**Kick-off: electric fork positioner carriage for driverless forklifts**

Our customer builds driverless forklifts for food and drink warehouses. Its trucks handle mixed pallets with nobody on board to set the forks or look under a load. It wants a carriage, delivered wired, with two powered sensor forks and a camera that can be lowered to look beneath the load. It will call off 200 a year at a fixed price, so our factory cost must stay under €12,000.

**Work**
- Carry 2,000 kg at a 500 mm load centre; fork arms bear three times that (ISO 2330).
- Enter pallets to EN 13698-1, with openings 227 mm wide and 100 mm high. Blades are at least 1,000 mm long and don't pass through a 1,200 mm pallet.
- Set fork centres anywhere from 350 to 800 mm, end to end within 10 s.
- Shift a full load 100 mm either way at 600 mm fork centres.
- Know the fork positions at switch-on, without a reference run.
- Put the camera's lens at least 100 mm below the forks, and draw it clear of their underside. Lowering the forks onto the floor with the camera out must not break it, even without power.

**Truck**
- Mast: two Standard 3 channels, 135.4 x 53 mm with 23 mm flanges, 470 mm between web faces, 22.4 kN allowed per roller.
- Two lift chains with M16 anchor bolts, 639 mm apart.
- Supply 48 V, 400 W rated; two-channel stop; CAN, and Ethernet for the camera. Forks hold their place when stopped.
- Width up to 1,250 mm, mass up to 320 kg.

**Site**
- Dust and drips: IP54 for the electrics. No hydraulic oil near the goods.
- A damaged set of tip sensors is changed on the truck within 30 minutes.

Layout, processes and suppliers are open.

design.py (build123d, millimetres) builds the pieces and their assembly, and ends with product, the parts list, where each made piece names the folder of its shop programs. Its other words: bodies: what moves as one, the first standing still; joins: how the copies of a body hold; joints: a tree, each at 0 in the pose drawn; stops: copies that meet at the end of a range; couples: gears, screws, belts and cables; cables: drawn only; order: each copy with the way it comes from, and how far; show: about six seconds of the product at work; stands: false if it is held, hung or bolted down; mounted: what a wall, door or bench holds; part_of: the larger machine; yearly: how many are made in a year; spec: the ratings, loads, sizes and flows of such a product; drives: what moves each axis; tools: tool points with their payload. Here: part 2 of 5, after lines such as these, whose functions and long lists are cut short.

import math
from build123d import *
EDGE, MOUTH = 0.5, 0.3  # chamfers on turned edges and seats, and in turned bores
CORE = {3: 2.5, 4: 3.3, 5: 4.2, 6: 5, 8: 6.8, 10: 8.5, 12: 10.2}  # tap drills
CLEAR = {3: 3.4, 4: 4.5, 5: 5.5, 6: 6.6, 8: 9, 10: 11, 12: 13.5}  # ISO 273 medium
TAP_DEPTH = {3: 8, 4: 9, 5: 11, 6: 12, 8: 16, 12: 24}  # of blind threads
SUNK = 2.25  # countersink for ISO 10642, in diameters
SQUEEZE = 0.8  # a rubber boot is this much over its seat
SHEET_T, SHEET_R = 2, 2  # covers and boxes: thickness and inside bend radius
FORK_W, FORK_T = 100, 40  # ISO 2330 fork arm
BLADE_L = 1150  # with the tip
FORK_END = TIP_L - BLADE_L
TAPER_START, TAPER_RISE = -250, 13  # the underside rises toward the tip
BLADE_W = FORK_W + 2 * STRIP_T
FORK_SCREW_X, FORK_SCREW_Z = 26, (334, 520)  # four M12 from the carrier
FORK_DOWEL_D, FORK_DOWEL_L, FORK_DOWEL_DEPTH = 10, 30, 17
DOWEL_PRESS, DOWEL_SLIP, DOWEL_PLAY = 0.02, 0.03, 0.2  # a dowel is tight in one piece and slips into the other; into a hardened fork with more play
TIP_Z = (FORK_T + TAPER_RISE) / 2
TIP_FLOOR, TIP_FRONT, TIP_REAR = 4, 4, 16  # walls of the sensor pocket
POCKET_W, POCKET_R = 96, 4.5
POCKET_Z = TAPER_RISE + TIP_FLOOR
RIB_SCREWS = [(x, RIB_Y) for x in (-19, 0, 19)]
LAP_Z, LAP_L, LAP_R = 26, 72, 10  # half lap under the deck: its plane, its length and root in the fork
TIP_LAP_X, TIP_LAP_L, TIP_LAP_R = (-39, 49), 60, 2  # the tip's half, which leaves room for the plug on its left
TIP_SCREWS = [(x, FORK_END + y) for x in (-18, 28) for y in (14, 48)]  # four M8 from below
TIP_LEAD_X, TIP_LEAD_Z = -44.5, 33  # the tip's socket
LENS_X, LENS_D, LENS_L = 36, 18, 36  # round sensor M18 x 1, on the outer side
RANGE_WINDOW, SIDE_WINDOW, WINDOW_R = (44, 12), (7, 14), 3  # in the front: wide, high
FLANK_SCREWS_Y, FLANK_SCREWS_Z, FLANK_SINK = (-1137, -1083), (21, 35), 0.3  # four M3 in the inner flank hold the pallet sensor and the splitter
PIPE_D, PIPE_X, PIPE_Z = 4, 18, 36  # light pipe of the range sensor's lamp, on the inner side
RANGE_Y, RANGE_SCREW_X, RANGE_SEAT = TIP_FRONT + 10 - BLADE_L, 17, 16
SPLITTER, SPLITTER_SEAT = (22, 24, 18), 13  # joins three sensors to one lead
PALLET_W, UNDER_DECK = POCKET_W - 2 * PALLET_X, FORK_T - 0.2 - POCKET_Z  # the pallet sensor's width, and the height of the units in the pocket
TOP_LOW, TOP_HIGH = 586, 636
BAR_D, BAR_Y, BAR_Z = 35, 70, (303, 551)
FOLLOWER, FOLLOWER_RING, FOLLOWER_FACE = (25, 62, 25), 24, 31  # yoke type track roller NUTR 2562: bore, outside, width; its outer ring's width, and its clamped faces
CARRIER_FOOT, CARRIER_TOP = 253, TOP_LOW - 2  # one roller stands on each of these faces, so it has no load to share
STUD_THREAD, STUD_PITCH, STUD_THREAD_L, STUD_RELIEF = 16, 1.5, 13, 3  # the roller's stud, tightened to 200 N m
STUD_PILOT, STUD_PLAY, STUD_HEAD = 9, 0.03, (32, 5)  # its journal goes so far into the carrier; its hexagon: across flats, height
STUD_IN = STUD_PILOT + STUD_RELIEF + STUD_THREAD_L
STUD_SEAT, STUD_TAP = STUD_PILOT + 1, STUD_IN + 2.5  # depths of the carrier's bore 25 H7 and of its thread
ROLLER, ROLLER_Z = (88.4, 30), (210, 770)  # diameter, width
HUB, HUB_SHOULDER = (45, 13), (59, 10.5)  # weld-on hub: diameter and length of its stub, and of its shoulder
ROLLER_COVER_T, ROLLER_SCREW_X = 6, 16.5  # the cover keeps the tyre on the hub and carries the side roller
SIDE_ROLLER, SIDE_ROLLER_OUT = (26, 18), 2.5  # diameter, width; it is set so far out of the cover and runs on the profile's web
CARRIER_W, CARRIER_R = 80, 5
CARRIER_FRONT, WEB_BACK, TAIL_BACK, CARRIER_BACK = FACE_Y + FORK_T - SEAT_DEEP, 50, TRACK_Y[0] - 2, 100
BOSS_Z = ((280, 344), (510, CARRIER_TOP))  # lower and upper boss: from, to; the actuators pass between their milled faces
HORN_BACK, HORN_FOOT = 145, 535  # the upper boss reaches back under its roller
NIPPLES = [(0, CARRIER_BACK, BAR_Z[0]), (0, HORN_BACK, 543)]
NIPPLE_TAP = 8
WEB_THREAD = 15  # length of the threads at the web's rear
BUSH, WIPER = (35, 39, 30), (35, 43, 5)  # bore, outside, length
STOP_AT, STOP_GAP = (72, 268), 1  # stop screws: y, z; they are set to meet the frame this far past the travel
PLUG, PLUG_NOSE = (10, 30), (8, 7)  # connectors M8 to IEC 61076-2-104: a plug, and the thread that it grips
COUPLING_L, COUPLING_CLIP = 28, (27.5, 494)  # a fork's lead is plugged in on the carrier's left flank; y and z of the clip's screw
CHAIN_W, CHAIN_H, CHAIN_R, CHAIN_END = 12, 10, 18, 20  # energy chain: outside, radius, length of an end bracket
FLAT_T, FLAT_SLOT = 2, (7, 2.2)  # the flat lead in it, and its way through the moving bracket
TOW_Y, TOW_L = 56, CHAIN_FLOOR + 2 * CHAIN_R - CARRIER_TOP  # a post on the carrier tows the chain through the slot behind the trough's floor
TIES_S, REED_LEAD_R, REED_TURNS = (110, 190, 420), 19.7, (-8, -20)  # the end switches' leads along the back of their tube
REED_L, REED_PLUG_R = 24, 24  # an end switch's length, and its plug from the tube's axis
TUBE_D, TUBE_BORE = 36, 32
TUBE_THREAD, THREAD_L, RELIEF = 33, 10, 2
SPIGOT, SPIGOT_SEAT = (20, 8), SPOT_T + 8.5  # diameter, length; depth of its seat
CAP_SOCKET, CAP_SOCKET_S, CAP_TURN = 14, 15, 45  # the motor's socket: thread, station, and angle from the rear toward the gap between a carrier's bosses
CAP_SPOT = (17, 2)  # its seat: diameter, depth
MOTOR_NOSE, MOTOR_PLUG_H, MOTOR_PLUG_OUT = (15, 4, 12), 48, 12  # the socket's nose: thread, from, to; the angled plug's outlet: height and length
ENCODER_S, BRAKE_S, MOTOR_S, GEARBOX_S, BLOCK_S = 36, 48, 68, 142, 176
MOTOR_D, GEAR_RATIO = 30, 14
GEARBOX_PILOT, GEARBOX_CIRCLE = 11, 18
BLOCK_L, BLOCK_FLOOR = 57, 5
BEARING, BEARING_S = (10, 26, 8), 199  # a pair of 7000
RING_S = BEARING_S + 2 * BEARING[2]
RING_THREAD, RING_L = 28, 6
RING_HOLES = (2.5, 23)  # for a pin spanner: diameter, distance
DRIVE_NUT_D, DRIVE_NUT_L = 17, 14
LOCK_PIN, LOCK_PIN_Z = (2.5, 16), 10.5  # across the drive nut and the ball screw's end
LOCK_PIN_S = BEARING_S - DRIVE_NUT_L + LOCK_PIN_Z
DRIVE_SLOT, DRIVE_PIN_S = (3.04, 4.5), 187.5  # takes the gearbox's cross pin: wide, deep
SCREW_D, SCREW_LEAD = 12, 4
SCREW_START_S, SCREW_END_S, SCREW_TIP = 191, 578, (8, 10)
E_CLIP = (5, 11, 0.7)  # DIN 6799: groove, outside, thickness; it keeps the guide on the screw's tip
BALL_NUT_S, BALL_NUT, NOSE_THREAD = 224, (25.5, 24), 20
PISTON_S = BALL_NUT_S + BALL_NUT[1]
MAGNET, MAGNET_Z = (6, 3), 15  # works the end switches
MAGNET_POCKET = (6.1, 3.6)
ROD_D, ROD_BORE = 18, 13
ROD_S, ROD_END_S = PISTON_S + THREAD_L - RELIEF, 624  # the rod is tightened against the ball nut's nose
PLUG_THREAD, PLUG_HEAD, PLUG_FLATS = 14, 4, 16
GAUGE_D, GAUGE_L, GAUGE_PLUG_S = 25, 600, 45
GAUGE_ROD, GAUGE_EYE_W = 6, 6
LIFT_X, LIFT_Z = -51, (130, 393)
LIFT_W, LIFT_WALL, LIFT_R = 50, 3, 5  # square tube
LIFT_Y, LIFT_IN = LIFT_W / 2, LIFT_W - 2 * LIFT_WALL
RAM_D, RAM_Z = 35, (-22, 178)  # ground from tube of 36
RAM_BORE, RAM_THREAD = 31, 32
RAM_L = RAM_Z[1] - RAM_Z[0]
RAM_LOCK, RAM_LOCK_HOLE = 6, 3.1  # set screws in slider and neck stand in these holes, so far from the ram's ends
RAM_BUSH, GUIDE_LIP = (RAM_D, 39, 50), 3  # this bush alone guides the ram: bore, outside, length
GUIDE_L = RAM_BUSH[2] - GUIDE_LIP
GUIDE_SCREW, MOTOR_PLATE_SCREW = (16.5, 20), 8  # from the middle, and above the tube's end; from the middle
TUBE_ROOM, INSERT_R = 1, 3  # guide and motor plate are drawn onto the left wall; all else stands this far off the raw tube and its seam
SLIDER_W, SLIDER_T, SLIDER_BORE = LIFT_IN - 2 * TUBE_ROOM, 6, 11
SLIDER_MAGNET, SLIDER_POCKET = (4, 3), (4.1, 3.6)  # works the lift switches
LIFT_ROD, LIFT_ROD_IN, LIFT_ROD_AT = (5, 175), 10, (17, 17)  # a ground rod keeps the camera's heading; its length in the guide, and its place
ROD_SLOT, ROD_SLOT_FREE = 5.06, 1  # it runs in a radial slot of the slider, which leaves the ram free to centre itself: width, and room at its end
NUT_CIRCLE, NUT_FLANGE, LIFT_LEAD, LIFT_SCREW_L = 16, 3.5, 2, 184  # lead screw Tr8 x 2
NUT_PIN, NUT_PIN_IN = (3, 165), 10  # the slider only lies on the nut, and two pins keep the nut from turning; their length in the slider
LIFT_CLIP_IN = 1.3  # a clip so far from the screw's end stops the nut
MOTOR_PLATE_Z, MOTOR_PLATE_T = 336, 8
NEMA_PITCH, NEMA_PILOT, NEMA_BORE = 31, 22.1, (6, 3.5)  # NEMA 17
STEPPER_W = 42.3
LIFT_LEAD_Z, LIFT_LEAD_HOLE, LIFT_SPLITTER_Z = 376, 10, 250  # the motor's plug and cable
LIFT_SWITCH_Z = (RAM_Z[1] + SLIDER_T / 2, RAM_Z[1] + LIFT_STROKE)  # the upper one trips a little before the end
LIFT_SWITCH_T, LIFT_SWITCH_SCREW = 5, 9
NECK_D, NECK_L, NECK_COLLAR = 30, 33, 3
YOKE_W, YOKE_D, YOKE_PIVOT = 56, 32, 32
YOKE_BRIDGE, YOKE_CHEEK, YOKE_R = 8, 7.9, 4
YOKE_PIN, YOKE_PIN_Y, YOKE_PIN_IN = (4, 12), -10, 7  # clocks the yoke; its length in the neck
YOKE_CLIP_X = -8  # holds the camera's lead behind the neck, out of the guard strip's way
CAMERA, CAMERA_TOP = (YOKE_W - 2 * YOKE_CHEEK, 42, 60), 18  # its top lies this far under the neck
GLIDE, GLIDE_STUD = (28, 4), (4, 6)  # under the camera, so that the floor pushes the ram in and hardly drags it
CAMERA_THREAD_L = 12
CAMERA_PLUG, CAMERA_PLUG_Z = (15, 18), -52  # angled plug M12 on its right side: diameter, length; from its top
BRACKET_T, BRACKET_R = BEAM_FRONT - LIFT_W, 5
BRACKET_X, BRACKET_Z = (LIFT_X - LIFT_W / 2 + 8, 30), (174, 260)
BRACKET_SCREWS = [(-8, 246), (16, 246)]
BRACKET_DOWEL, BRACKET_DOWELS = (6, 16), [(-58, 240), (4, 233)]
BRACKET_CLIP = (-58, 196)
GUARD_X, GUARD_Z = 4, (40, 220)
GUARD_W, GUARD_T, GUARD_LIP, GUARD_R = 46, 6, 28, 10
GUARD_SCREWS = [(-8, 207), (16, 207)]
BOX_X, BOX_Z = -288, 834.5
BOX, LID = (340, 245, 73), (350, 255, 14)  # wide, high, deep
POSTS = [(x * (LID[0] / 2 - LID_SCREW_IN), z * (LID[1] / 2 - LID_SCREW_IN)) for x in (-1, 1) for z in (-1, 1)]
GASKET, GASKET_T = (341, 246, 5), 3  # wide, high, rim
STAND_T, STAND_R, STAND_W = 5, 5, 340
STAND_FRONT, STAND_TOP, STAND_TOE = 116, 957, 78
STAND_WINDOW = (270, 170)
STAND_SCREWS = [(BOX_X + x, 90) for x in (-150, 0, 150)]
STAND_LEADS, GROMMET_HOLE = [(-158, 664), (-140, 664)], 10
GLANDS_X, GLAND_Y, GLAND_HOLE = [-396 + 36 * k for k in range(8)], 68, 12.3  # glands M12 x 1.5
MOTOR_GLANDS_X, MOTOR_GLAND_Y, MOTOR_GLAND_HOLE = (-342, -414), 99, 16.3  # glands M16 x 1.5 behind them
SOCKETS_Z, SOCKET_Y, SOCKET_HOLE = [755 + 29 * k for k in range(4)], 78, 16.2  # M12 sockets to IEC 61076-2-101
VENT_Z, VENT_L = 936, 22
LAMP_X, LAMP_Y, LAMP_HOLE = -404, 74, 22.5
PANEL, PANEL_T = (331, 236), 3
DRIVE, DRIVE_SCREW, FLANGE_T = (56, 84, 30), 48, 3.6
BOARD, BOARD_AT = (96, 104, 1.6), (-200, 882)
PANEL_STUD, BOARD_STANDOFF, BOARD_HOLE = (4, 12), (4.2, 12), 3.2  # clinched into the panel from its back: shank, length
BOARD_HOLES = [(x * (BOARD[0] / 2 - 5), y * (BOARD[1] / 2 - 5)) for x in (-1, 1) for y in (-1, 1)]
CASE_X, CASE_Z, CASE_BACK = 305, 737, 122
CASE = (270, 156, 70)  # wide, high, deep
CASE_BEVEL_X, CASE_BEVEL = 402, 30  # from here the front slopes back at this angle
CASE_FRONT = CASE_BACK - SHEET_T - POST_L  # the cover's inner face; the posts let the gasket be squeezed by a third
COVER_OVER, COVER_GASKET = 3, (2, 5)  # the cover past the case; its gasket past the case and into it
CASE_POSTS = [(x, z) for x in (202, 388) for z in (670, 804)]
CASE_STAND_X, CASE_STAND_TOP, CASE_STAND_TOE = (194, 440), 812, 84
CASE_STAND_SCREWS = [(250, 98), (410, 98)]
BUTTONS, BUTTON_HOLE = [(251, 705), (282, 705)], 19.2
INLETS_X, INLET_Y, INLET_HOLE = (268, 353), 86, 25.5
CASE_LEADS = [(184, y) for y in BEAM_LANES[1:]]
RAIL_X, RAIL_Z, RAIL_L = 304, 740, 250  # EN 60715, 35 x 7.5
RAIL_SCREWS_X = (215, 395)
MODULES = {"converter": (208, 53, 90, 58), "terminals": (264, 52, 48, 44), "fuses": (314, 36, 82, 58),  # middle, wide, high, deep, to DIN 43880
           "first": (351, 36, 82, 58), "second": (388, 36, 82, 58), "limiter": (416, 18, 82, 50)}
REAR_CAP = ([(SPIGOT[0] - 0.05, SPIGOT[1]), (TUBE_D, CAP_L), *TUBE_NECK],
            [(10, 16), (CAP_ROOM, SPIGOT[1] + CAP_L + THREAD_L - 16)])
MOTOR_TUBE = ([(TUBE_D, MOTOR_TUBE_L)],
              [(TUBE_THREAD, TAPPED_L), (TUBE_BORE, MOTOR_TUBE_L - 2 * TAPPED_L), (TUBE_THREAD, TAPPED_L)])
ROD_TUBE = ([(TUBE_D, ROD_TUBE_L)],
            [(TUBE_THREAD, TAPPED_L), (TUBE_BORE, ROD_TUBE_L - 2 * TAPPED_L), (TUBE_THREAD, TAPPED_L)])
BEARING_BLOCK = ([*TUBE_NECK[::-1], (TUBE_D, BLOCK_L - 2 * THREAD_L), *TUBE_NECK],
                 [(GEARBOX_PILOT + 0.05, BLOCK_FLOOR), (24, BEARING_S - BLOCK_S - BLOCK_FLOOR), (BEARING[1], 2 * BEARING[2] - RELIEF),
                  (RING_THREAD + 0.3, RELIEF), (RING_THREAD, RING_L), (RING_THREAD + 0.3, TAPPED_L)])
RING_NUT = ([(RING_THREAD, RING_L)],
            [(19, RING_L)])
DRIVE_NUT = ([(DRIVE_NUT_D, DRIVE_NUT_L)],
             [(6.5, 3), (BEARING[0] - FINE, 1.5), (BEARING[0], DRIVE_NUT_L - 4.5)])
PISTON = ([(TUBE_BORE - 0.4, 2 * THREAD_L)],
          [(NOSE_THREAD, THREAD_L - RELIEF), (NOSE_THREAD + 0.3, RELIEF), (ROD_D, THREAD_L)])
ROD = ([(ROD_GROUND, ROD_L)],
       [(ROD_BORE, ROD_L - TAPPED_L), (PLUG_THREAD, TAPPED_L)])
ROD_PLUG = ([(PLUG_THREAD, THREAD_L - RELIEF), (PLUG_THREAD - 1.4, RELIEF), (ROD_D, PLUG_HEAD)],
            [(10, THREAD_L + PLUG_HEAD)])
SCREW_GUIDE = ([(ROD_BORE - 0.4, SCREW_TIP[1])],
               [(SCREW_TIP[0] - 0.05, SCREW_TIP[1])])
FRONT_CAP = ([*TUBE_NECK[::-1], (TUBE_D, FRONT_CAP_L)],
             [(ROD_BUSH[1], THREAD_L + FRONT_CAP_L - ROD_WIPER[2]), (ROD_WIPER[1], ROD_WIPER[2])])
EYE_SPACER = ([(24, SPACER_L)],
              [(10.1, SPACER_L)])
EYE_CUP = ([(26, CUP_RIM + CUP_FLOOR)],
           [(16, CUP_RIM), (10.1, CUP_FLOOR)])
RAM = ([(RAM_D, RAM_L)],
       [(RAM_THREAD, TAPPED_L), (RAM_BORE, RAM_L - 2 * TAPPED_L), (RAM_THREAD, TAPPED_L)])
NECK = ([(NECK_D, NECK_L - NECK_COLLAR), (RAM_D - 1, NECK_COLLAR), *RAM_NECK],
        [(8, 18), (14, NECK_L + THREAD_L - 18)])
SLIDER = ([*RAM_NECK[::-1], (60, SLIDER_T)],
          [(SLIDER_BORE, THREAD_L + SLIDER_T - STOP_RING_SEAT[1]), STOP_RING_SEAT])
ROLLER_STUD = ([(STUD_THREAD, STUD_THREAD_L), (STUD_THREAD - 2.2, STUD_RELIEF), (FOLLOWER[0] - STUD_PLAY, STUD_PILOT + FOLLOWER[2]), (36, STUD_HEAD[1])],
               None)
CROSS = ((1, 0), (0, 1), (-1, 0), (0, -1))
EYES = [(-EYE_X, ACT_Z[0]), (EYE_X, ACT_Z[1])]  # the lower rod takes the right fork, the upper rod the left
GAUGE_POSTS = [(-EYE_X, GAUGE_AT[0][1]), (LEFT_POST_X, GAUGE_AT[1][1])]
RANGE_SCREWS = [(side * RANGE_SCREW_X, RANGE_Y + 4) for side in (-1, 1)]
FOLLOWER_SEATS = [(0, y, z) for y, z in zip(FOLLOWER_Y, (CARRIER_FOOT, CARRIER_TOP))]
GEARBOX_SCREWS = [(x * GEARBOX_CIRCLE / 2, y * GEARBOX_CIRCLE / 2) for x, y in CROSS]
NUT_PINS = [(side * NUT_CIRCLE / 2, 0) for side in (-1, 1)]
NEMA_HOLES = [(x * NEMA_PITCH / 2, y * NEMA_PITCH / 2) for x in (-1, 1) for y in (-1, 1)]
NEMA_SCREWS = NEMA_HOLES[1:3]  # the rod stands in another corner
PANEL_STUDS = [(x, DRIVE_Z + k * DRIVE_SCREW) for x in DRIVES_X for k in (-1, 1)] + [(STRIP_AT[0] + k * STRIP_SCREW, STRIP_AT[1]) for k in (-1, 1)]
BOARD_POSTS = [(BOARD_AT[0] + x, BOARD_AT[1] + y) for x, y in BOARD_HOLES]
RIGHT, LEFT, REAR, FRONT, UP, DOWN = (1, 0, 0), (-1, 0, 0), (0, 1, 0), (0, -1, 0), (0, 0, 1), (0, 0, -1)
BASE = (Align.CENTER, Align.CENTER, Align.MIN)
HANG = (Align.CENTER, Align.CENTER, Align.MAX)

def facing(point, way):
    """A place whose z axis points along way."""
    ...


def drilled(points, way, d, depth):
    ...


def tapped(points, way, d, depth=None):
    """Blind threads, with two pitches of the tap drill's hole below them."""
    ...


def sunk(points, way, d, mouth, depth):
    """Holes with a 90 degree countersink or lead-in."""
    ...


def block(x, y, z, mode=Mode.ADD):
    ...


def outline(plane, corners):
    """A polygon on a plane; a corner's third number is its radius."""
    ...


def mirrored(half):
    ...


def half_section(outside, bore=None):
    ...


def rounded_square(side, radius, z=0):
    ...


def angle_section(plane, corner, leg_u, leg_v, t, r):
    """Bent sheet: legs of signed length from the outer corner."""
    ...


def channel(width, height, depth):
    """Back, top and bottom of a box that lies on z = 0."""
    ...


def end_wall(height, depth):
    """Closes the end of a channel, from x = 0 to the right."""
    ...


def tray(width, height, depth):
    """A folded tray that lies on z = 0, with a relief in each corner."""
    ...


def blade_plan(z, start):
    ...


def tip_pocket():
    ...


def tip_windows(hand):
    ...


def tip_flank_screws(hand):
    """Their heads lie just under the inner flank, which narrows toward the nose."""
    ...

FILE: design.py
def tip(hand):
    end = FORK_END + TIP_LAP_L
    lap = [(FORK_END - 1, TAPER_RISE), (FORK_END, TAPER_RISE), (FORK_END, LAP_Z, TIP_LAP_R), (end, LAP_Z), (end, FORK_T), (FORK_END - 1, FORK_T)]
    with BuildPart() as nose:
        extrude(blade_plan(TAPER_RISE, FORK_END), FORK_T - TAPER_RISE, dir=UP)
        extrude(outline(Plane.YZ.offset(TIP_LAP_X[0]), lap), TIP_LAP_X[1] - TIP_LAP_X[0], dir=RIGHT)
        extrude(tip_pocket(), FORK_T - POCKET_Z, dir=UP, mode=Mode.SUBTRACT)
        extrude(tip_windows(hand), TIP_FRONT + POCKET_R, dir=REAR, mode=Mode.SUBTRACT)
        drilled([(hand * LENS_X, -BLADE_L, TIP_Z)], FRONT, LENS_D, TIP_FRONT + POCKET_R)
        drilled([(x, y, FORK_T) for x, y in TIP_SCREWS], UP, 8, FORK_T - LAP_Z)
        drilled([(TIP_LEAD_X, FORK_END, TIP_LEAD_Z)], REAR, PLUG_NOSE[0], TIP_REAR + POCKET_R)
        tapped([(x, y, FORK_T) for x, y in RIB_SCREWS], UP, 4)
        drilled([(x, y, POCKET_Z) for x, y in RANGE_SCREWS], UP, 3, TIP_FLOOR)
        drilled([(-hand * PIPE_X, -BLADE_L, PIPE_Z)], FRONT, PIPE_D, TIP_FRONT)
        sunk([(x - hand * 2 * FLANK_SINK, y, z) for x, y, z in tip_flank_screws(hand)], (-hand, 0, 0), CLEAR[3], 3 * SUNK + 4 * FLANK_SINK, BLADE_W - POCKET_W)
    return nose.part


def make_left_tip():
    return tip(-1)


def make_right_tip():
    return tip(1)


def carrier_outline(stock=0):
    """The blank has stock on its front, rear and end faces, and between the bosses."""
    foot, knee, chin, r = BOSS_Z[0][0], BOSS_Z[0][1] + stock, BOSS_Z[1][0] - stock, CARRIER_R
    front, low = CARRIER_FRONT - stock, CARRIER_FOOT - stock
    tail, web, back, horn, top = (size + stock for size in (TAIL_BACK, WEB_BACK, CARRIER_BACK, HORN_BACK, CARRIER_TOP))
    return outline(Plane.YZ, [(front, low), (tail, low), (tail, foot, r), (back, foot), (back, knee), (web, knee, r), (web, chin, r), (back, chin), (back, HORN_FOOT, r), (horn, HORN_FOOT), (horn, top), (front, top)])


def make_carrier():
    half, web = CARRIER_W / 2, WEB_BACK - CARRIER_FRONT
    with BuildPart() as carrier:
        extrude(carrier_outline(), half, both=True)
        drilled([(half, BAR_Y, z) for z in BAR_Z], RIGHT, BUSH[1], CARRIER_W)
        for way in (LEFT, RIGHT):
            sunk([(way[0] * half, BAR_Y, z) for z in BAR_Z], way, WIPER[1], WIPER[1] + 2 * EDGE, WIPER[2])
            tapped([(way[0] * half, *STOP_AT)], way, 8)
        for seat, way in zip(FOLLOWER_SEATS, (DOWN, UP)):
            sunk([seat], way, FOLLOWER[0], FOLLOWER[0] + 2 * MOUTH, STUD_SEAT)
            drilled([seat], way, STUD_THREAD, STUD_TAP)
            drilled([seat], way, STUD_THREAD - STUD_PITCH, STUD_TAP + 2 * STUD_PITCH)
        drilled([(x, CARRIER_FRONT, z) for x in (-FORK_SCREW_X, FORK_SCREW_X) for z in FORK_SCREW_Z], FRONT, CLEAR[12], CARRIER_BACK - CARRIER_FRONT)
        drilled([(0, CARRIER_FRONT, z) for z in FORK_SCREW_Z], FRONT, FORK_DOWEL_D - DOWEL_PRESS, FORK_DOWEL_DEPTH)
        for nipple in NIPPLES:
            drilled([nipple], REAR, CORE[6], nipple[1] - BAR_Y)
        drilled(NIPPLES, REAR, 6, NIPPLE_TAP)
        for points, d in ((EYES, 10), (GAUGE_POSTS, 5)):
            drilled([(x, CARRIER_FRONT, z) for x, z in points], FRONT, d, web)
            drilled([(x, CARRIER_FRONT, z) for x, z in points], FRONT, CLEAR[d], web - WEB_THREAD)
        tapped([(0, TOW_Y, CARRIER_TOP)], UP, 4)
        tapped([(-half, *COUPLING_CLIP)], LEFT, 4)
    return carrier.part


def stud_hexagon():
    with BuildSketch() as head:
        RegularPolygon(STUD_HEAD[0] / 2, 6, major_radius=False)
    return head.sketch


def make_roller_stud():
    """Its head clamps the roller's inner ring on the carrier."""
    with BuildPart() as stud:
        revolve(half_section(*ROLLER_STUD), Axis.Z)
        extrude(stud_hexagon(), STUD_IN + FOLLOWER[2] + STUD_HEAD[1], mode=Mode.INTERSECT)
    return stud.part


# ---------------------------------------------------------------- fork actuators

def turned(steps):
    with BuildPart() as piece:
        revolve(half_section(*steps), Axis.Z)
    return piece.part


def make_rear_cap():
    with BuildPart() as cap:
        revolve(half_section(*REAR_CAP), Axis.Z)
        for d, depth in ((CAP_SOCKET, TUBE_D / 2), CAP_SPOT):
            drilled([(0, TUBE_D / 2, SPIGOT[1] + CAP_SOCKET_S)], REAR, d, depth)
    return cap.part


def make_motor_tube():
    """Its thread at the rear cap is left-handed: the tube alone is turned, and draws cap and bearing block together with the motor's wires plugged in."""
    return turned(MOTOR_TUBE)


def make_bearing_block():
    with BuildPart() as housing:
        revolve(half_section(*BEARING_BLOCK), Axis.Z)
        drilled([(x, y, 0) for x, y in GEARBOX_SCREWS], DOWN, CLEAR[3], BLOCK_FLOOR)
    return housing.part


def make_ring_nut():
    with BuildPart() as nut:
        revolve(half_section(*RING_NUT), Axis.Z)
        with PolarLocations(RING_HOLES[1] / 2, 2):
            Hole(RING_HOLES[0] / 2)
    return nut.part


def make_drive_nut():
    with BuildPart() as nut:
        revolve(half_section(*DRIVE_NUT), Axis.Z)
        Box(DRIVE_NUT_D, *DRIVE_SLOT, align=BASE, mode=Mode.SUBTRACT)
        drilled([(0, DRIVE_NUT_D / 2, LOCK_PIN_Z)], REAR, LOCK_PIN[0], DRIVE_NUT_D)
    return nut.part


def make_piston():
    with BuildPart() as piston:
        revolve(half_section(*PISTON), Axis.Z)
        drilled([(0, PISTON[0][0][0] / 2, MAGNET_Z)], REAR, *MAGNET_POCKET)
    return piston.part


def make_rod():
    return turned(ROD)


def make_rod_plug():
    with BuildPart() as plug:
        revolve(half_section(*ROD_PLUG), Axis.Z)
        for side in (-1, 1):
            block((-ROD_D / 2, ROD_D / 2), (side * PLUG_FLATS / 2, side * ROD_D), (THREAD_L, THREAD_L + PLUG_HEAD), Mode.SUBTRACT)
    return plug.part


def make_screw_guide():
    return turned(SCREW_GUIDE)


def make_rod_tube():
    return turned(ROD_TUBE)


def make_front_cap():
    return turned(FRONT_CAP)


def make_eye_spacer():
    return turned(EYE_SPACER)


def make_eye_cup():
    return turned(EYE_CUP)


# ---------------------------------------------------------------- camera lift

def housing_screws():
    """(y, z above the housing's foot) in its left wall."""
    rows = (GUIDE_SCREW, (MOTOR_PLATE_SCREW, MOTOR_PLATE_Z + MOTOR_PLATE_T / 2 - LIFT_Z[0]))
    return [(side * y, z) for y, z in rows for side in (-1, 1)]


def lift_wall_holes():
    """(y, z above the housing's foot, diameter) in its left wall."""
    foot = LIFT_Z[0]
    switches = [(y, z - foot, 3) for z in LIFT_SWITCH_Z for y in (-LIFT_SWITCH_SCREW, LIFT_SWITCH_SCREW)]
    return [(y, z, CLEAR[4]) for y, z in housing_screws()] + switches + [(0, LIFT_SPLITTER_Z - foot, 3), (0, LIFT_LEAD_Z - foot, LIFT_LEAD_HOLE)]


def make_lift_housing():
    with BuildPart() as housing:
        with BuildSketch():
            RectangleRounded(LIFT_W, LIFT_W, LIFT_R)
            RectangleRounded(LIFT_IN, LIFT_IN, LIFT_R - LIFT_WALL, mode=Mode.SUBTRACT)
        extrude(amount=LIFT_Z[1] - LIFT_Z[0])
        for y, z, d in lift_wall_holes():
            drilled([(-LIFT_W / 2, y, z)], LEFT, d, LIFT_WALL)
    return housing.part


def make_lift_bracket():
    with BuildPart() as bracket:
        extrude(outline(Plane.XZ, [(BRACKET_X[i], BRACKET_Z[j], BRACKET_R) for i, j in ((0, 0), (1, 0), (1, 1), (0, 1))]), BRACKET_T, dir=REAR)
        for points, d in ((BRACKET_SCREWS, CLEAR[8]), (GUARD_SCREWS, 6), ([BRACKET_CLIP], 4)):
            drilled([(x, 0, z) for x, z in points], FRONT, d, BRACKET_T)
        drilled([(x, BRACKET_T, z) for x, z in BRACKET_DOWELS], REAR, BRACKET_DOWEL[0] + DOWEL_SLIP, BRACKET_DOWEL[1] / 2 + 1)
    return bracket.part


def make_guard_strip():
    with BuildPart() as guard:
        extrude(angle_section(Plane.YZ.offset(GUARD_X), (-GUARD_T, GUARD_Z[0]), GUARD_LIP, GUARD_Z[1] - GUARD_Z[0], GUARD_T, GUARD_R), GUARD_W / 2, both=True)
        drilled([(x, 0, z) for x, z in GUARD_SCREWS], REAR, CLEAR[6], GUARD_T)
    return guard.part


def tube_insert():
    with BuildSketch() as section:
        with Locations((-TUBE_ROOM / 2, 0)):
            RectangleRounded(LIFT_IN - TUBE_ROOM, SLIDER_W, INSERT_R)
    return section.sketch


def make_ram_guide():
    with BuildPart() as guide:
        extrude(rounded_square(LIFT_W, LIFT_R), -GUIDE_LIP)
        extrude(tube_insert(), GUIDE_L)
        sunk([(0, 0, GUIDE_L)], UP, RAM_BUSH[1], RAM_BUSH[1] + 2 * MOUTH, RAM_BUSH[2])
        drilled([(*LIFT_ROD_AT, GUIDE_L)], UP, LIFT_ROD[0] - DOWEL_PRESS, LIFT_ROD_IN + 1)
        drilled([(-LIFT_IN / 2, y, z) for y, z in housing_screws()[:2]], LEFT, 4, LIFT_IN / 2)
    return guide.part


def make_ram():
    with BuildPart() as ram:
        revolve(half_section(*RAM), Axis.Z)
        sunk([(0, RAM_D / 2, z) for z in (RAM_LOCK, RAM_L - RAM_LOCK)], REAR, RAM_LOCK_HOLE, RAM_LOCK_HOLE + 2 * MOUTH, RAM_D / 2)
    return ram.part


def make_ram_slider():
    top = THREAD_L + SLIDER_T
    with BuildPart() as slider:
        revolve(half_section(*SLIDER), Axis.Z)
        extrude(rounded_square(SLIDER_W, INSERT_R), top, mode=Mode.INTERSECT)
        with BuildSketch(Plane.XY.offset(THREAD_L)):
            with PolarLocations(math.hypot(*LIFT_ROD_AT) - ROD_SLOT_FREE + ROD_SLOT, 1, start_angle=45):
                SlotCenterToCenter(2 * ROD_SLOT, ROD_SLOT)
        extrude(amount=SLIDER_T, mode=Mode.SUBTRACT)
        drilled([(x, y, top) for x, y in NUT_PINS], UP, NUT_PIN[0] - DOWEL_PRESS, top)
        drilled([(-SLIDER_W / 2, 0, top - SLIDER_T / 2)], LEFT, *SLIDER_POCKET)
        drilled([(0, RAM_THREAD / 2, THREAD_L - RAM_LOCK)], REAR, 3, RAM_THREAD / 2)
    return slider.part


def make_motor_plate():
    with BuildPart() as plate:
        extrude(tube_insert(), MOTOR_PLATE_T)
        Hole(NEMA_PILOT / 2)
        drilled([(x, y, 0) for x, y in NEMA_SCREWS], DOWN, CLEAR[3], MOTOR_PLATE_T)
        drilled([(x, y, 0) for x, y in NEMA_SCREWS], DOWN, *NEMA_BORE)
        drilled([(*LIFT_ROD_AT, 0)], DOWN, LIFT_ROD[0] + DOWEL_SLIP, MOTOR_PLATE_T)
        drilled([(-LIFT_IN / 2, side * MOTOR_PLATE_SCREW, MOTOR_PLATE_T / 2) for side in (-1, 1)], LEFT, 4, LIFT_IN / 2)
    return plate.part


def make_neck():
    with BuildPart() as neck:
        revolve(half_section(*NECK), Axis.Z)
        drilled([(0, YOKE_PIN_Y, 0)], DOWN, YOKE_PIN[0] - DOWEL_PRESS, YOKE_PIN_IN + 1)
        drilled([(0, RAM_THREAD / 2, NECK_L + RAM_LOCK)], REAR, 3, RAM_THREAD / 2)
    return neck.part


def yoke_side():
    with BuildSketch(Plane.YZ) as side:
        Rectangle(YOKE_D, YOKE_PIVOT, align=(Align.CENTER, Align.MAX))
        with Locations((0, -YOKE_PIVOT)):
            Circle(YOKE_D / 2)
    return side.sketch


def yoke_gap(past=0):
    low = -YOKE_PIVOT - YOKE_D / 2 - past
    return outline(Plane.XZ, mirrored([(CAMERA[0] / 2, low), (CAMERA[0] / 2, -YOKE_BRIDGE, YOKE_R)]))


def make_yoke():
    with BuildPart() as yoke:
        extrude(yoke_side(), YOKE_W / 2, both=True)
        extrude(yoke_gap(1), YOKE_D, both=True, mode=Mode.SUBTRACT)
        drilled([(0, 0, 0)], UP, CLEAR[8], YOKE_BRIDGE)
        drilled([(0, YOKE_PIN_Y, 0)], UP, YOKE_PIN[0] + DOWEL_SLIP, YOKE_BRIDGE)
        tapped([(YOKE_CLIP_X, YOKE_D / 2, -YOKE_BRIDGE / 2)], REAR, 4)
        drilled([(YOKE_W / 2, 0, -YOKE_PIVOT)], RIGHT, CLEAR[6], YOKE_W)
    return yoke.part


# ---------------------------------------------------------------- boxes: each lies on its back, x to the right and y up

def make_stand():
    with BuildPart() as stand:
        back = STAND_FRONT + STAND_T
        extrude(angle_section(Plane.YZ.offset(BOX_X), (back, TOP_HIGH), STAND_TOE - back, STAND_TOP - TOP_HIGH, STAND_T, STAND_R), STAND_W / 2, both=True)
        with BuildSketch(Plane.XZ.offset(-STAND_FRONT)):
            with Locations((BOX_X, BOX_Z)):
                RectangleRounded(*STAND_WINDOW, 20)
        extrude(amount=-STAND_T, mode=Mode.SUBTRACT)
        drilled([(BOX_X + x, STAND_FRONT, BOX_Z + z) for x, z in POSTS], FRONT, 5, STAND_T)
        drilled([(x, STAND_FRONT, z) for x, z in STAND_LEADS], FRONT, GROMMET_HOLE, STAND_T)
        drilled([(x, y, TOP_HIGH) for x, y in STAND_SCREWS], DOWN, CLEAR[8], STAND_T)
    return stand.part


def make_control_box():
    height = BOX[1]
    with BuildPart() as box:
        channel(*BOX)
        for places, y, d in ((GLANDS_X, GLAND_Y, GLAND_HOLE), (MOTOR_GLANDS_X, MOTOR_GLAND_Y, MOTOR_GLAND_HOLE)):
            drilled([(x - BOX_X, -height / 2, STAND_FRONT - y) for x in places], FRONT, d, SHEET_T)
        drilled([(LAMP_X - BOX_X, height / 2, STAND_FRONT - LAMP_Y)], REAR, LAMP_HOLE, SHEET_T)
        drilled([(x, y, 0) for x, y in POSTS], DOWN, CLEAR[5], SHEET_T)
    return box.part


def make_box_end():
    with BuildPart() as end:
        end_wall(*BOX[1:])
    return end.part


def make_socket_end():
    with BuildPart() as end:
        end_wall(*BOX[1:])
        for places, d in ((SOCKETS_Z, SOCKET_HOLE), ([VENT_Z], GLAND_HOLE)):
            drilled([(0, z - BOX_Z, STAND_FRONT - SOCKET_Y) for z in places], LEFT, d, SHEET_T)
    return end.part


def make_lid():
    with BuildPart() as lid:
        tray(*LID)
        drilled([(x, y, 0) for x, y in POSTS], DOWN, CLEAR[5], SHEET_T)
    return lid.part


def make_lid_gasket():
    with BuildPart() as gasket:
        with BuildSketch():
            RectangleRounded(*GASKET[:2], 2)
            RectangleRounded(GASKET[0] - 2 * GASKET[2], GASKET[1] - 2 * GASKET[2], 2, mode=Mode.SUBTRACT)
        extrude(amount=GASKET_T)
    return gasket.part


def make_mounting_panel():
    with BuildPart() as panel:
        with BuildSketch():
            RectangleRounded(*PANEL, 3)
        extrude(amount=PANEL_T)
        drilled([(x, y, 0) for x, y in POSTS], DOWN, CLEAR[5], PANEL_T)
        for points, d in ((PANEL_STUDS, PANEL_STUD[0]), (BOARD_POSTS, BOARD_STANDOFF[0])):
            drilled([(x - BOX_X, z - BOX_Z, 0) for x, z in points], DOWN, d, PANEL_T)
    return panel.part


def make_signal_board():
    with BuildPart() as board:
        Box(*BOARD, align=BASE)
        with Locations(*BOARD_HOLES):
            Hole(BOARD_HOLE / 2)
    return board.part


def case_front(left, right, out):
    """Left end, knee and right end of a line that runs so far outside the cover's inner face."""
    lean, knee = math.radians(CASE_BEVEL), CASE_BEVEL_X - CASE_X
    drop = (right - knee) * math.tan(lean)
    return (left, out), (knee + out * math.tan(lean / 2), out), (right + out * math.sin(lean), out * math.cos(lean) - drop)


def case_rim():
    """The case's depth at its knee and at its right end."""
    knee = case_front(0, 0, CASE[2] - CASE_BACK + CASE_FRONT)[1][0]
    return (knee, CASE[2]), (CASE[0] / 2, CASE[2] - (CASE[0] / 2 - knee) * math.tan(math.radians(CASE_BEVEL)))

def make_supply_case():
    width, height, depth = CASE
    with BuildPart() as case:
        channel(*CASE)
        extrude(outline(Plane.XZ, [*case_rim(), (width / 2, depth)]), height, both=True, mode=Mode.SUBTRACT)
        drilled([(x - CASE_X, -height / 2, CASE_BACK - y) for x, y in CASE_LEADS], FRONT, GROMMET_HOLE, SHEET_T)
        drilled([(x - CASE_X, height / 2, CASE_BACK - INLET_Y) for x in INLETS_X], REAR, INLET_HOLE, SHEET_T)
        drilled([(x - CASE_X, z - CASE_Z, 0) for x, z in CASE_POSTS], DOWN, CLEAR[5], SHEET_T)
        drilled([(x - CASE_X, RAIL_Z - CASE_Z, 0) for x in RAIL_SCREWS_X], DOWN, CLEAR[4], SHEET_T)
    return case.part


def make_deep_end():
    with BuildPart() as end:
        end_wall(*CASE[1:])
    return end.part


def make_shallow_end():
    with BuildPart() as end:
        end_wall(CASE[1], case_rim()[1][1])
    return end.part


def make_supply_cover():
    half = CASE[0] / 2 + COVER_OVER
    (left, knee, right), (outer_left, outer_knee, outer_right) = (case_front(-half, half, out) for out in (0, SHEET_T))
    with BuildPart() as cover:
        extrude(outline(Plane.XZ, [left, (*knee, SHEET_R), right, outer_right, (*outer_knee, SHEET_R + SHEET_T), outer_left]), CASE[1] / 2 + COVER_OVER, both=True)
        for points, d in ((CASE_POSTS, CLEAR[5]), (BUTTONS, BUTTON_HOLE)):
            drilled([(x - CASE_X, z - CASE_Z, 0) for x, z in points], DOWN, d, SHEET_T)
    return cover.part


def make_supply_stand():
    back = CASE_BACK + STAND_T
    with BuildPart() as stand:
        extrude(angle_section(Plane.YZ.offset(CASE_STAND_X[0]), (back, TOP_HIGH), CASE_STAND_TOE - back, CASE_STAND_TOP - TOP_HIGH, STAND_T, STAND_R), CASE_STAND_X[1] - CASE_STAND_X[0], dir=RIGHT)
        for points, d in ((CASE_POSTS, 5), ([(x, RAIL_Z) for x in RAIL_SCREWS_X], 4)):
            drilled([(x, CASE_BACK, z) for x, z in points], FRONT, d, STAND_T)
        drilled([(x, y, TOP_HIGH) for x, y in CASE_STAND_SCREWS], DOWN, CLEAR[8], STAND_T)
    return stand.part


# ---------------------------------------------------------------- bought parts

CAP_HEAD = {3: (5.5, 2.5), 4: (7, 3), 5: (8.5, 4), 6: (10, 5), 8: (13, 6), 10: (16, 8), 12: (18, 10)}  # ISO 4762: head, key
BUTTON_HEAD = {4: (7.6, 2.2, 2.5), 5: (9.5, 2.75, 3)}  # ISO 7380: head, height, key
HEXAGON_HEAD = {8: (13, 5.3)}  # ISO 4017: across flats, height


def hexagon(across, low, high, mode=Mode.ADD):
    with BuildSketch(Plane.XY.offset(low)) as sketch:
        RegularPolygon(across / 2, 6, major_radius=False)
    extrude(sketch.sketch, high - low, mode=mode)


def barrel(d, low, high, mode=Mode.ADD):
    with Locations((0, 0, low)):
        Cylinder(d / 2, high - low, align=BASE, mode=mode)


def shank(d, length):
    return [(0, -length), (0.4 * d, -length), (d / 2, 0.1 * d - length)]


def make_cap_screw(d, length):
    head, key = CAP_HEAD[d]
    with BuildPart() as screw:
        revolve(outline(Plane.XZ, [*shank(d, length), (d / 2, 0), (head / 2, 0), (head / 2, 0.9 * d), (head / 2 - 0.1 * d, d), (0, d)]), Axis.Z)
        hexagon(key, 0.45 * d, d, Mode.SUBTRACT)
    return screw.part


def make_button_screw(d, length):
    head, high, key = BUTTON_HEAD[d]
    with BuildPart() as screw:
        revolve(outline(Plane.XZ, [*shank(d, length), (d / 2, 0), (head / 2, 0), (head / 2, 0.15 * high), (0.33 * head, high, high / 2), (0, high)]), Axis.Z)
        hexagon(key, 0.4 * high, high, Mode.SUBTRACT)
    return screw.part


def make_sunk_screw(d, length):
    rim = 1.12 * d
    with BuildPart() as screw:
        revolve(outline(Plane.XZ, [*shank(d, length), (d / 2, d / 2 - rim), (rim, 0), (0, 0)]), Axis.Z)
        hexagon(0.65 * d, -0.44 * d, 0, Mode.SUBTRACT)
    return screw.part


def make_set_screw(d, length):
    with BuildPart() as screw:
        revolve(outline(Plane.XZ, [*shank(d, length), (d / 2, 0), (0, 0)]), Axis.Z)
        hexagon(d / 2, -0.55 * d, 0, Mode.SUBTRACT)
    return screw.part


def make_hexagon_screw(d, length, pad=None):
    """ISO 4017; with a pad on its head, a stop screw."""
    across, high = HEXAGON_HEAD[d]
    with BuildPart() as screw:
        revolve(outline(Plane.XZ, [*shank(d, length), (d / 2, 0), (0, 0)]), Axis.Z)
        hexagon(across, 0, high)
        if pad:
            barrel(pad[0], high, high + pad[1])
    return screw.part


def make_stud(d, length):
    with BuildPart() as stud:
        barrel(d, 0, length)
        chamfer(stud.edges().sort_by(Axis.Z)[-1], 0.12 * d)
    return stud.part


def make_nylon_nut():
    with BuildPart() as nut:
        hexagon(7, 0, 3.2)
        with Locations((0, 0, 3.2)):
            Cone(3.3, 2.8, 1.8, align=BASE)
        Hole(PANEL_STUD[0] / 2)
    return nut.part


def make_nut(d, across, high):
    with BuildPart() as nut:
        hexagon(across, 0, high)
        Hole(d / 2)
    return nut.part


def make_ring(bore, outside, length, lead=0):
    """A washer, bush, wiper, roller or bearing ring; a pin if the bore is 0."""
    with BuildPart() as ring:
        barrel(outside, 0, length)
        if lead:
            chamfer(ring.edges().filter_by(GeomType.CIRCLE), lead)
        if bore:
            Hole(bore / 2)
    return ring.part


def make_spacer(d, across, length, stud):
    with BuildPart() as spacer:
        hexagon(across, 0, length)
        barrel(d, -stud, 0)
        barrel(d, length - min(2 * d + 1, length - 2), length, Mode.SUBTRACT)
    return spacer.part


def make_circlip(groove, outside, thick, mouth):
    with BuildPart() as clip:
        barrel(outside, 0, thick)
        Hole(groove / 2)
        block((0, outside), (-mouth / 2, mouth / 2), (0, thick), Mode.SUBTRACT)
    return clip.part


def make_spring_pin(d, length):
    with BuildPart() as pin:
        barrel(d, -length, 0)
        chamfer(pin.edges().filter_by(GeomType.CIRCLE), 0.1 * d)
        Hole(0.3 * d)
        block((-0.15, 0.15), (0, d), (-length, 0), Mode.SUBTRACT)
    return pin.part


def make_follower_race():
    bore, _, width = FOLLOWER
    with BuildPart() as race:
        barrel(FOLLOWER_FACE, 0, width)
        barrel(42, 3, width - 3)
        Hole(bore / 2)
    return race.part


def make_follower_ring():
    (_, outside, width), low = FOLLOWER, (FOLLOWER[2] - FOLLOWER_RING) / 2
    with BuildPart() as ring:
        barrel(outside, low, width - low)
        chamfer(ring.edges().filter_by(GeomType.CIRCLE), 1)
        barrel(FOLLOWER_FACE + 0.4, 0, width, Mode.SUBTRACT)
        barrel(42.04, 2.95, width - 2.95, Mode.SUBTRACT)
    return ring.part


HUB_END = HUB_SHOULDER[1] + ROLLER[1] - ROLLER_COVER_T
ROLLER_SCREWS = [(side * ROLLER_SCREW_X, 0, HUB_END + ROLLER_COVER_T) for side in (-1, 1)]


def side_roller_place():
    return facing((0, 0, HUB_SHOULDER[1] + ROLLER[1] + SIDE_ROLLER_OUT - SIDE_ROLLER[0] / 2), RIGHT)


def make_roller_hub():
    """Its shoulder lies on z = 0; the side roller's axis lies along x."""
    (d, length), (shoulder, out), (side, wide) = HUB, HUB_SHOULDER, SIDE_ROLLER
    with BuildPart() as hub:
        revolve(half_section([(d - 0.04, length), (shoulder, out), (d, HUB_END - out)]).moved(Pos(0, 0, -length)), Axis.Z)
        block((-wide / 2 - 0.5, wide / 2 + 0.5), (-side / 2 - 0.5, side / 2 + 0.5), (side_roller_place().position.Z - side / 2 - 0.5, HUB_END), Mode.SUBTRACT)
        drilled(ROLLER_SCREWS, UP, 6, ROLLER_COVER_T + TAP_DEPTH[6])
    return hub.part


def make_mast_roller():
    low = HUB_SHOULDER[1]
    with BuildPart() as tyre:
        barrel(ROLLER[0], low, low + ROLLER[1])
        chamfer(tyre.edges().filter_by(GeomType.CIRCLE), 2)
        Hole(HUB[0] / 2 + 0.02)
        barrel(HUB_SHOULDER[0] + 0.2, HUB_END, low + ROLLER[1], Mode.SUBTRACT)
    return tyre.part


def make_roller_cover():
    with BuildPart() as cover:
        barrel(HUB_SHOULDER[0], HUB_END, HUB_END + ROLLER_COVER_T)
        with Locations(side_roller_place()):
            Cylinder(SIDE_ROLLER[0] / 2 + 0.05, SIDE_ROLLER[1] + 0.1, mode=Mode.SUBTRACT)
        sunk(ROLLER_SCREWS, UP, CLEAR[6], 6 * SUNK, ROLLER_COVER_T)
    return cover.part


def make_side_roller():
    with BuildPart() as roller:
        with Locations(side_roller_place()):
            Cylinder(SIDE_ROLLER[0] / 2, SIDE_ROLLER[1])
        chamfer(roller.edges().filter_by(GeomType.CIRCLE), 0.6)
    return roller.part


def make_lead_socket(d, length, collar=0):
    """An M8 socket whose nose stands on z = 0: on the end of a lead, or with a collar in a wall."""
    with BuildPart() as socket:
        barrel(d, -collar - length, -collar)
        barrel(PLUG_NOSE[0], 0, PLUG_NOSE[1])
        if collar:
            barrel(PLUG[0], -collar, 0)
    return socket.part


def make_lead_plug():
    with BuildPart() as plug:
        barrel(PLUG[0], 0, 10)  # its nut
        with Locations((0, 0, 10)):
            Cone(PLUG[0] / 2 - 0.5, 3.5, PLUG[1] - 10, align=BASE)
        barrel(PLUG_NOSE[0], 0, PLUG_NOSE[1] + 1, Mode.SUBTRACT)
    return plug.part


def make_motor_socket():
    nose, low, high = MOTOR_NOSE
    with BuildPart() as socket:
        barrel(CAP_SOCKET, -5, 0)
        barrel(CAP_SPOT[0] - 0.5, 0, low)
        barrel(nose, low, high)
    return socket.part


def make_hybrid_plug():
    """It stands on its socket, with the outlet toward +x."""
    nose, low, high = MOTOR_NOSE
    with BuildPart() as plug:
        barrel(17, low, MOTOR_PLUG_H + 8)
        fillet(plug.edges().sort_by(Axis.Z)[-1], 3)
        barrel(19, low, high + 8)  # its nut
        with Locations(facing((0, 0, MOTOR_PLUG_H), RIGHT)):
            Cylinder(6, MOTOR_PLUG_OUT, align=BASE)
        barrel(nose, low, high + 1, Mode.SUBTRACT)
    return plug.part


def make_camera_plug():
    with BuildPart() as plug:
        barrel(CAMERA_PLUG[0], 0, CAMERA_PLUG[1])
        fillet(plug.edges().sort_by(Axis.Z)[-1], 3)
        barrel(12, -8, 0)
    return plug.part


def make_chain_bracket(arm=0):
    """End of an energy chain, with the lead's grip; its screw lies on the z axis, and the chain's lane an arm's length to the front."""
    with BuildPart() as bracket:
        block((-CHAIN_END / 2, CHAIN_END / 2), (-arm - CHAIN_W / 2, 4 if arm else CHAIN_W / 2), (0, CHAIN_H))
        block((-5, 5), (-5, 5), (FLANGE_T, CHAIN_H), Mode.SUBTRACT)
        Hole(CLEAR[4] / 2)
        if arm:
            with Locations((0, -arm, CHAIN_H / 2)):
                Box(CHAIN_END, *FLAT_SLOT, mode=Mode.SUBTRACT)
    return bracket.part


def make_cover_gasket():
    (past, into), width, height = COVER_GASKET, CASE[0] / 2, CASE[1] / 2
    left, knee, right = case_front(-width - past, width + COVER_OVER, 0)
    with BuildPart() as gasket:
        extrude(outline(Plane.XZ, [left, (*knee, SHEET_R), right, *case_front(-width - past, width + COVER_OVER, -GASKET_T)[::-1]]), height + past, both=True)
        Box(2 * (width - into), 2 * (height - into), CASE[2], mode=Mode.SUBTRACT)
    return gasket.part


def make_tube_tie():
    """Drawn closed round the tube and the leads at its back, which lie toward +y."""
    with BuildPart() as tie:
        with BuildSketch():
            for more, mode in ((1, Mode.ADD), (0, Mode.SUBTRACT)):
                with BuildSketch(mode=mode):
                    Circle(TUBE_D / 2 + more)
                    with Locations((0, REED_LEAD_R - 1.5)):
                        Circle(4.5 + more)
            with PolarLocations(TUBE_D / 2 + 0.5, 1, start_angle=140):
                Rectangle(3.6, 5, align=(Align.MIN, Align.CENTER))  # head
        extrude(amount=1.25, both=True)
    return tie.part


def make_motor_plug():
    with BuildPart() as plug:
        barrel(14, 0, 18)
        fillet(plug.edges().sort_by(Axis.Z)[-1], 2)
        for d, mode in ((LIFT_LEAD_HOLE + SQUEEZE, Mode.ADD), (6, Mode.SUBTRACT)):  # the boot round its contacts
            barrel(d, (STEPPER_W - LIFT_W) / 2, 0, mode)
    return plug.part


def make_encoder():
    with BuildPart() as encoder:
        barrel(MOTOR_D, ENCODER_S, BRAKE_S)
        barrel(14, ENCODER_S + 3, BRAKE_S, Mode.SUBTRACT)
    return encoder.part


def make_brake():
    with BuildPart() as brake:
        barrel(MOTOR_D, BRAKE_S, MOTOR_S)
        barrel(5.4, BRAKE_S, MOTOR_S, Mode.SUBTRACT)
        barrel(24, MOTOR_S - 4.3, MOTOR_S, Mode.SUBTRACT)
    return brake.part


def make_motor_stator():
    with BuildPart() as stator:
        barrel(MOTOR_D, MOTOR_S, GEARBOX_S)
        barrel(5.06, MOTOR_S, GEARBOX_S, Mode.SUBTRACT)
        barrel(16, MOTOR_S + 6, GEARBOX_S - 6, Mode.SUBTRACT)
    return stator.part


def make_motor_rotor():
    with BuildPart() as rotor:
        barrel(5, ENCODER_S + 4, GEARBOX_S + 8)
        barrel(12, ENCODER_S + 4, ENCODER_S + 6)  # encoder magnet
        barrel(23, MOTOR_S - 4, MOTOR_S - 1)  # brake disc
        barrel(15, MOTOR_S + 6.2, GEARBOX_S - 6.2)  # magnets
        barrel(7, GEARBOX_S + 0.2, GEARBOX_S + 8)  # sun wheel
    return rotor.part


def make_gearbox_case():
    with BuildPart() as case:
        barrel(MOTOR_D, GEARBOX_S, BLOCK_S)
        barrel(GEARBOX_PILOT, BLOCK_S, BLOCK_S + 3)
        barrel(24, GEARBOX_S, BLOCK_S - 8, Mode.SUBTRACT)
        barrel(6.06, GEARBOX_S, BLOCK_S + 3, Mode.SUBTRACT)
        drilled([(x, y, BLOCK_S) for x, y in GEARBOX_SCREWS], UP, 3, 6.5)
    return case.part


def make_gearbox_output():
    with BuildPart() as output:
        barrel(23.6, GEARBOX_S + 8.2, BLOCK_S - 8.2)
        barrel(6, BLOCK_S - 9, DRIVE_PIN_S + 3)
        drilled([(3, 0, DRIVE_PIN_S)], RIGHT, 3.03, 6)
    return output.part


def make_ball_screw():
    groove = SCREW_END_S + SCREW_TIP[1]
    with BuildPart() as screw:
        barrel(BEARING[0], SCREW_START_S, RING_S)
        barrel(14, RING_S, RING_S + RING_L)
        barrel(SCREW_D, RING_S, SCREW_END_S)
        barrel(SCREW_TIP[0], SCREW_END_S, groove)
        barrel(E_CLIP[0], groove, groove + E_CLIP[2] + 0.05)
        barrel(SCREW_TIP[0], groove + E_CLIP[2] + 0.05, groove + 3)
        drilled([(0, BEARING[0] / 2, LOCK_PIN_S)], REAR, LOCK_PIN[0], BEARING[0])
    return screw.part


def make_ball_nut():
    with BuildPart() as nut:
        barrel(BALL_NUT[0], BALL_NUT_S, PISTON_S)
        barrel(NOSE_THREAD, PISTON_S, ROD_S)
        barrel(SCREW_D + 0.1, BALL_NUT_S, ROD_S, Mode.SUBTRACT)
    return nut.part


def make_reed_switch():
    with BuildPart() as switch:
        barrel(TUBE_D + 1.2, -4, 4)
        block((-4.5, 4.5), (0, REED_PLUG_R + 4.5), (-REED_L / 2, REED_L / 2))
        barrel(TUBE_D, -REED_L / 2, REED_L / 2, Mode.SUBTRACT)
        with Locations((0, REED_PLUG_R, -REED_L / 2)):
            Cylinder(PLUG_NOSE[0] / 2, PLUG_NOSE[1], align=HANG)
    return switch.part


def make_transducer():
    with BuildPart() as gauge:
        revolve(half_section([(GAUGE_D, GAUGE_L)]), Axis.Z)
        block((0, GAUGE_D / 2 + 9), (-5, 5), (GAUGE_PLUG_S - 8, GAUGE_PLUG_S + 8))  # angled plug
        barrel(6, 0, 15, Mode.SUBTRACT)
        barrel(GAUGE_ROD + 0.1, 100, GAUGE_L, Mode.SUBTRACT)
    return gauge.part


def make_transducer_rod():
    with BuildPart() as rod:
        barrel(GAUGE_ROD - 0.02, -500, -5)
        with Locations(facing((0, 0, 0), REAR)):
            Cylinder(7, GAUGE_EYE_W)
            Cylinder(2.55, GAUGE_EYE_W, mode=Mode.SUBTRACT)
    return rod.part


def make_lens_sensor():
    with BuildPart() as sensor:
        barrel(LENS_D, -LENS_L, 0)
        sunk([(0, 0, 0)], UP, LENS_D - 5, LENS_D - 3, 1.2)
    return sensor.part


def make_range_sensor():
    with BuildPart() as sensor:
        Box(RANGE_WINDOW[0], 20, UNDER_DECK, align=BASE)
        with BuildSketch(Plane.XZ.offset(10)):
            with Locations((0, TIP_Z - POCKET_Z)):
                RectangleRounded(RANGE_WINDOW[0] - 1, RANGE_WINDOW[1] - 1, WINDOW_R)
        extrude(amount=TIP_FRONT - 0.5)
        with Locations(*[(x, y - RANGE_Y, UNDER_DECK) for x, y in RANGE_SCREWS]):
            CounterBoreHole(CLEAR[3] / 2, 3, UNDER_DECK - RANGE_SEAT)
    return sensor.part


def make_tip_unit(wide, long, screws=0):
    """The pallet sensor or the splitter of a tip, with two threads through it; it ends under the deck, so the tip can be drawn out."""
    with BuildPart() as unit:
        Box(wide, long, UNDER_DECK, align=BASE)
        fillet(unit.edges().filter_by(Axis.Z), 1)
        drilled([(wide / 2, screws, z - POCKET_Z) for z in FLANK_SCREWS_Z], RIGHT, 3, wide)
    return unit.part


def make_splitter():
    with BuildPart() as splitter:
        Box(*SPLITTER, align=BASE)
        fillet(splitter.edges().filter_by(Axis.Z), 2)
        with Locations((0, 0, SPLITTER[2])):
            CounterBoreHole(CLEAR[3] / 2, 3, SPLITTER[2] - SPLITTER_SEAT)
    return splitter.part


def make_stepper_case():
    with BuildPart() as case:
        Box(STEPPER_W, STEPPER_W, 40, align=BASE)
        chamfer(case.edges().filter_by(Axis.Z), 4.5)
        barrel(22, -2, 0)
        barrel(30, 40, 47)  # encoder
        barrel(8.06, -2, 42, Mode.SUBTRACT)
        barrel(22.4, 8, 31, Mode.SUBTRACT)
        drilled([(x, y, 0) for x, y in NEMA_HOLES], DOWN, 3, 4.5)
    return case.part


def make_stepper_screw():
    with BuildPart() as screw:
        groove = LIFT_CLIP_IN - LIFT_SCREW_L
        barrel(8, -LIFT_SCREW_L, groove)
        barrel(E_CLIP[0], groove, groove + E_CLIP[2] + 0.05)
        barrel(8, groove + E_CLIP[2] + 0.05, 41)
        barrel(22, 8.2, 30.8)  # rotor
    return screw.part


def make_lead_nut():
    """Its flange hangs under z = 0."""
    with BuildPart() as nut:
        barrel(10.2, -5, 10)
        barrel(22, -NUT_FLANGE, 0)
        Hole(4.05)
        drilled([(x * NUT_CIRCLE / 2, y * NUT_CIRCLE / 2, 0) for x, y in CROSS], UP, 3.5, NUT_FLANGE)
    return nut.part


def make_tube_plug():
    with BuildPart() as plug:
        extrude(rounded_square(LIFT_W, LIFT_R), 3)
        extrude(rounded_square(LIFT_IN, LIFT_R - LIFT_WALL), -8)
        extrude(rounded_square(LIFT_IN - 5, 2), -8, mode=Mode.SUBTRACT)
    return plug.part


def make_lift_switch():
    with BuildPart() as switch:
        Box(26, 14, LIFT_SWITCH_T, align=BASE)
        drilled([(x, 0, LIFT_SWITCH_T) for x in (-LIFT_SWITCH_SCREW, LIFT_SWITCH_SCREW)], UP, CLEAR[3], LIFT_SWITCH_T)
    return switch.part


def make_camera():
    wide, deep, high = CAMERA
    pivot = CAMERA_TOP - YOKE_PIVOT
    with BuildPart() as camera:
        Box(wide, deep, high, align=HANG)
        fillet(camera.edges().filter_by(Axis.X), 6)
        drilled([(0, -deep / 2, -18), (0, -deep / 2, -42)], FRONT, 20, 1.5)  # lamp and lens
        for way in (LEFT, RIGHT):
            drilled([(way[0] * wide / 2, 0, pivot)], way, 6, CAMERA_THREAD_L)
        drilled([(wide / 2, 0, CAMERA_PLUG_Z)], RIGHT, 12, 10)  # socket
        drilled([(0, 0, -high)], DOWN, GLIDE_STUD[0], TAP_DEPTH[4])
    return camera.part


def make_glide():
    with BuildPart() as glide:
        barrel(GLIDE[0], -GLIDE[1], 0)
        fillet(glide.edges().sort_by(Axis.Z)[0], 0.75 * GLIDE[1])
        barrel(GLIDE_STUD[0], 0, GLIDE_STUD[1])
    return glide.part


def make_fitting(thread, long, across, collar, head, high, bore=0, gland=False):
    """A gland, socket, vent, lamp or button: its thread passes the wall at z = 0, its collar is a hexagon if across is given."""
    with BuildPart() as fitting:
        barrel(head, 0, high)
        fillet(fitting.edges().sort_by(Axis.Z)[-1], min(high / 3, (head - bore) / 5))
        barrel(thread, -long, 0)
        if across:
            hexagon(across, 0, collar)
        if bore:
            barrel(bore, -long if gland else 0, high, Mode.SUBTRACT)
    return fitting.part


def make_grommet(wall, bore):
    with BuildPart() as grommet:
        barrel(GROMMET_HOLE + 3, -wall - 1.2, 1.2)
        barrel(GROMMET_HOLE + 3, -wall, 0, Mode.SUBTRACT)
        barrel(GROMMET_HOLE, -wall, 0)
        Hole(bore / 2)
    return grommet.part


def make_unit(size, screws, finned=False):
    """A drive or terminal strip with a flange for two screws at the given places."""
    with BuildPart() as unit:
        Box(*size, align=BASE)
        Box(*[2 * abs(v) + 10 if v else side for v, side in zip(screws[0], size)], FLANGE_T, align=BASE)
        with Locations((0, 0, size[2])):
            with GridLocations(8, 0, int(size[0] / 8) - 1, 1):
                Box(3 if finned else 0.8, size[1] - 20 * finned, 5 if finned else 3, align=HANG, mode=Mode.SUBTRACT)
        drilled([(x, y, FLANGE_T) for x, y in screws], UP, CLEAR[4], FLANGE_T)
    return unit.part


def make_rail():
    with BuildPart() as rail:
        extrude(outline(Plane.YZ, mirrored([(13.5, 0), (13.5, 6.5), (17.5, 6.5), (17.5, 7.5), (12.5, 7.5), (12.5, 1)])), RAIL_L / 2, both=True)
        drilled([(x - RAIL_X, 0, 1) for x in RAIL_SCREWS_X], UP, CLEAR[4], 1)
    return rail.part


def make_module(name):
    """A device that clips on the rail."""
    _, wide, high, deep = MODULES[name]
    side = [(17.5, 7.5), (17.5, 4), (high / 2, 4), (high / 2, deep - 10), (22.5, deep - 10), (22.5, deep)]
    with BuildPart() as module:
        extrude(outline(Plane.YZ, mirrored(side)), wide / 2, both=True)
    return module.part


# ---------------------------------------------------------------- catalogue units

P_CLIP_W = 10  # width of the band
P_CLIP_BEND = 1  # inner radius of the upper leg's bend
P_CLIP_HOLE = 4.4  # screw hole
P_CLIP_END = 5  # from the screw to the legs' end
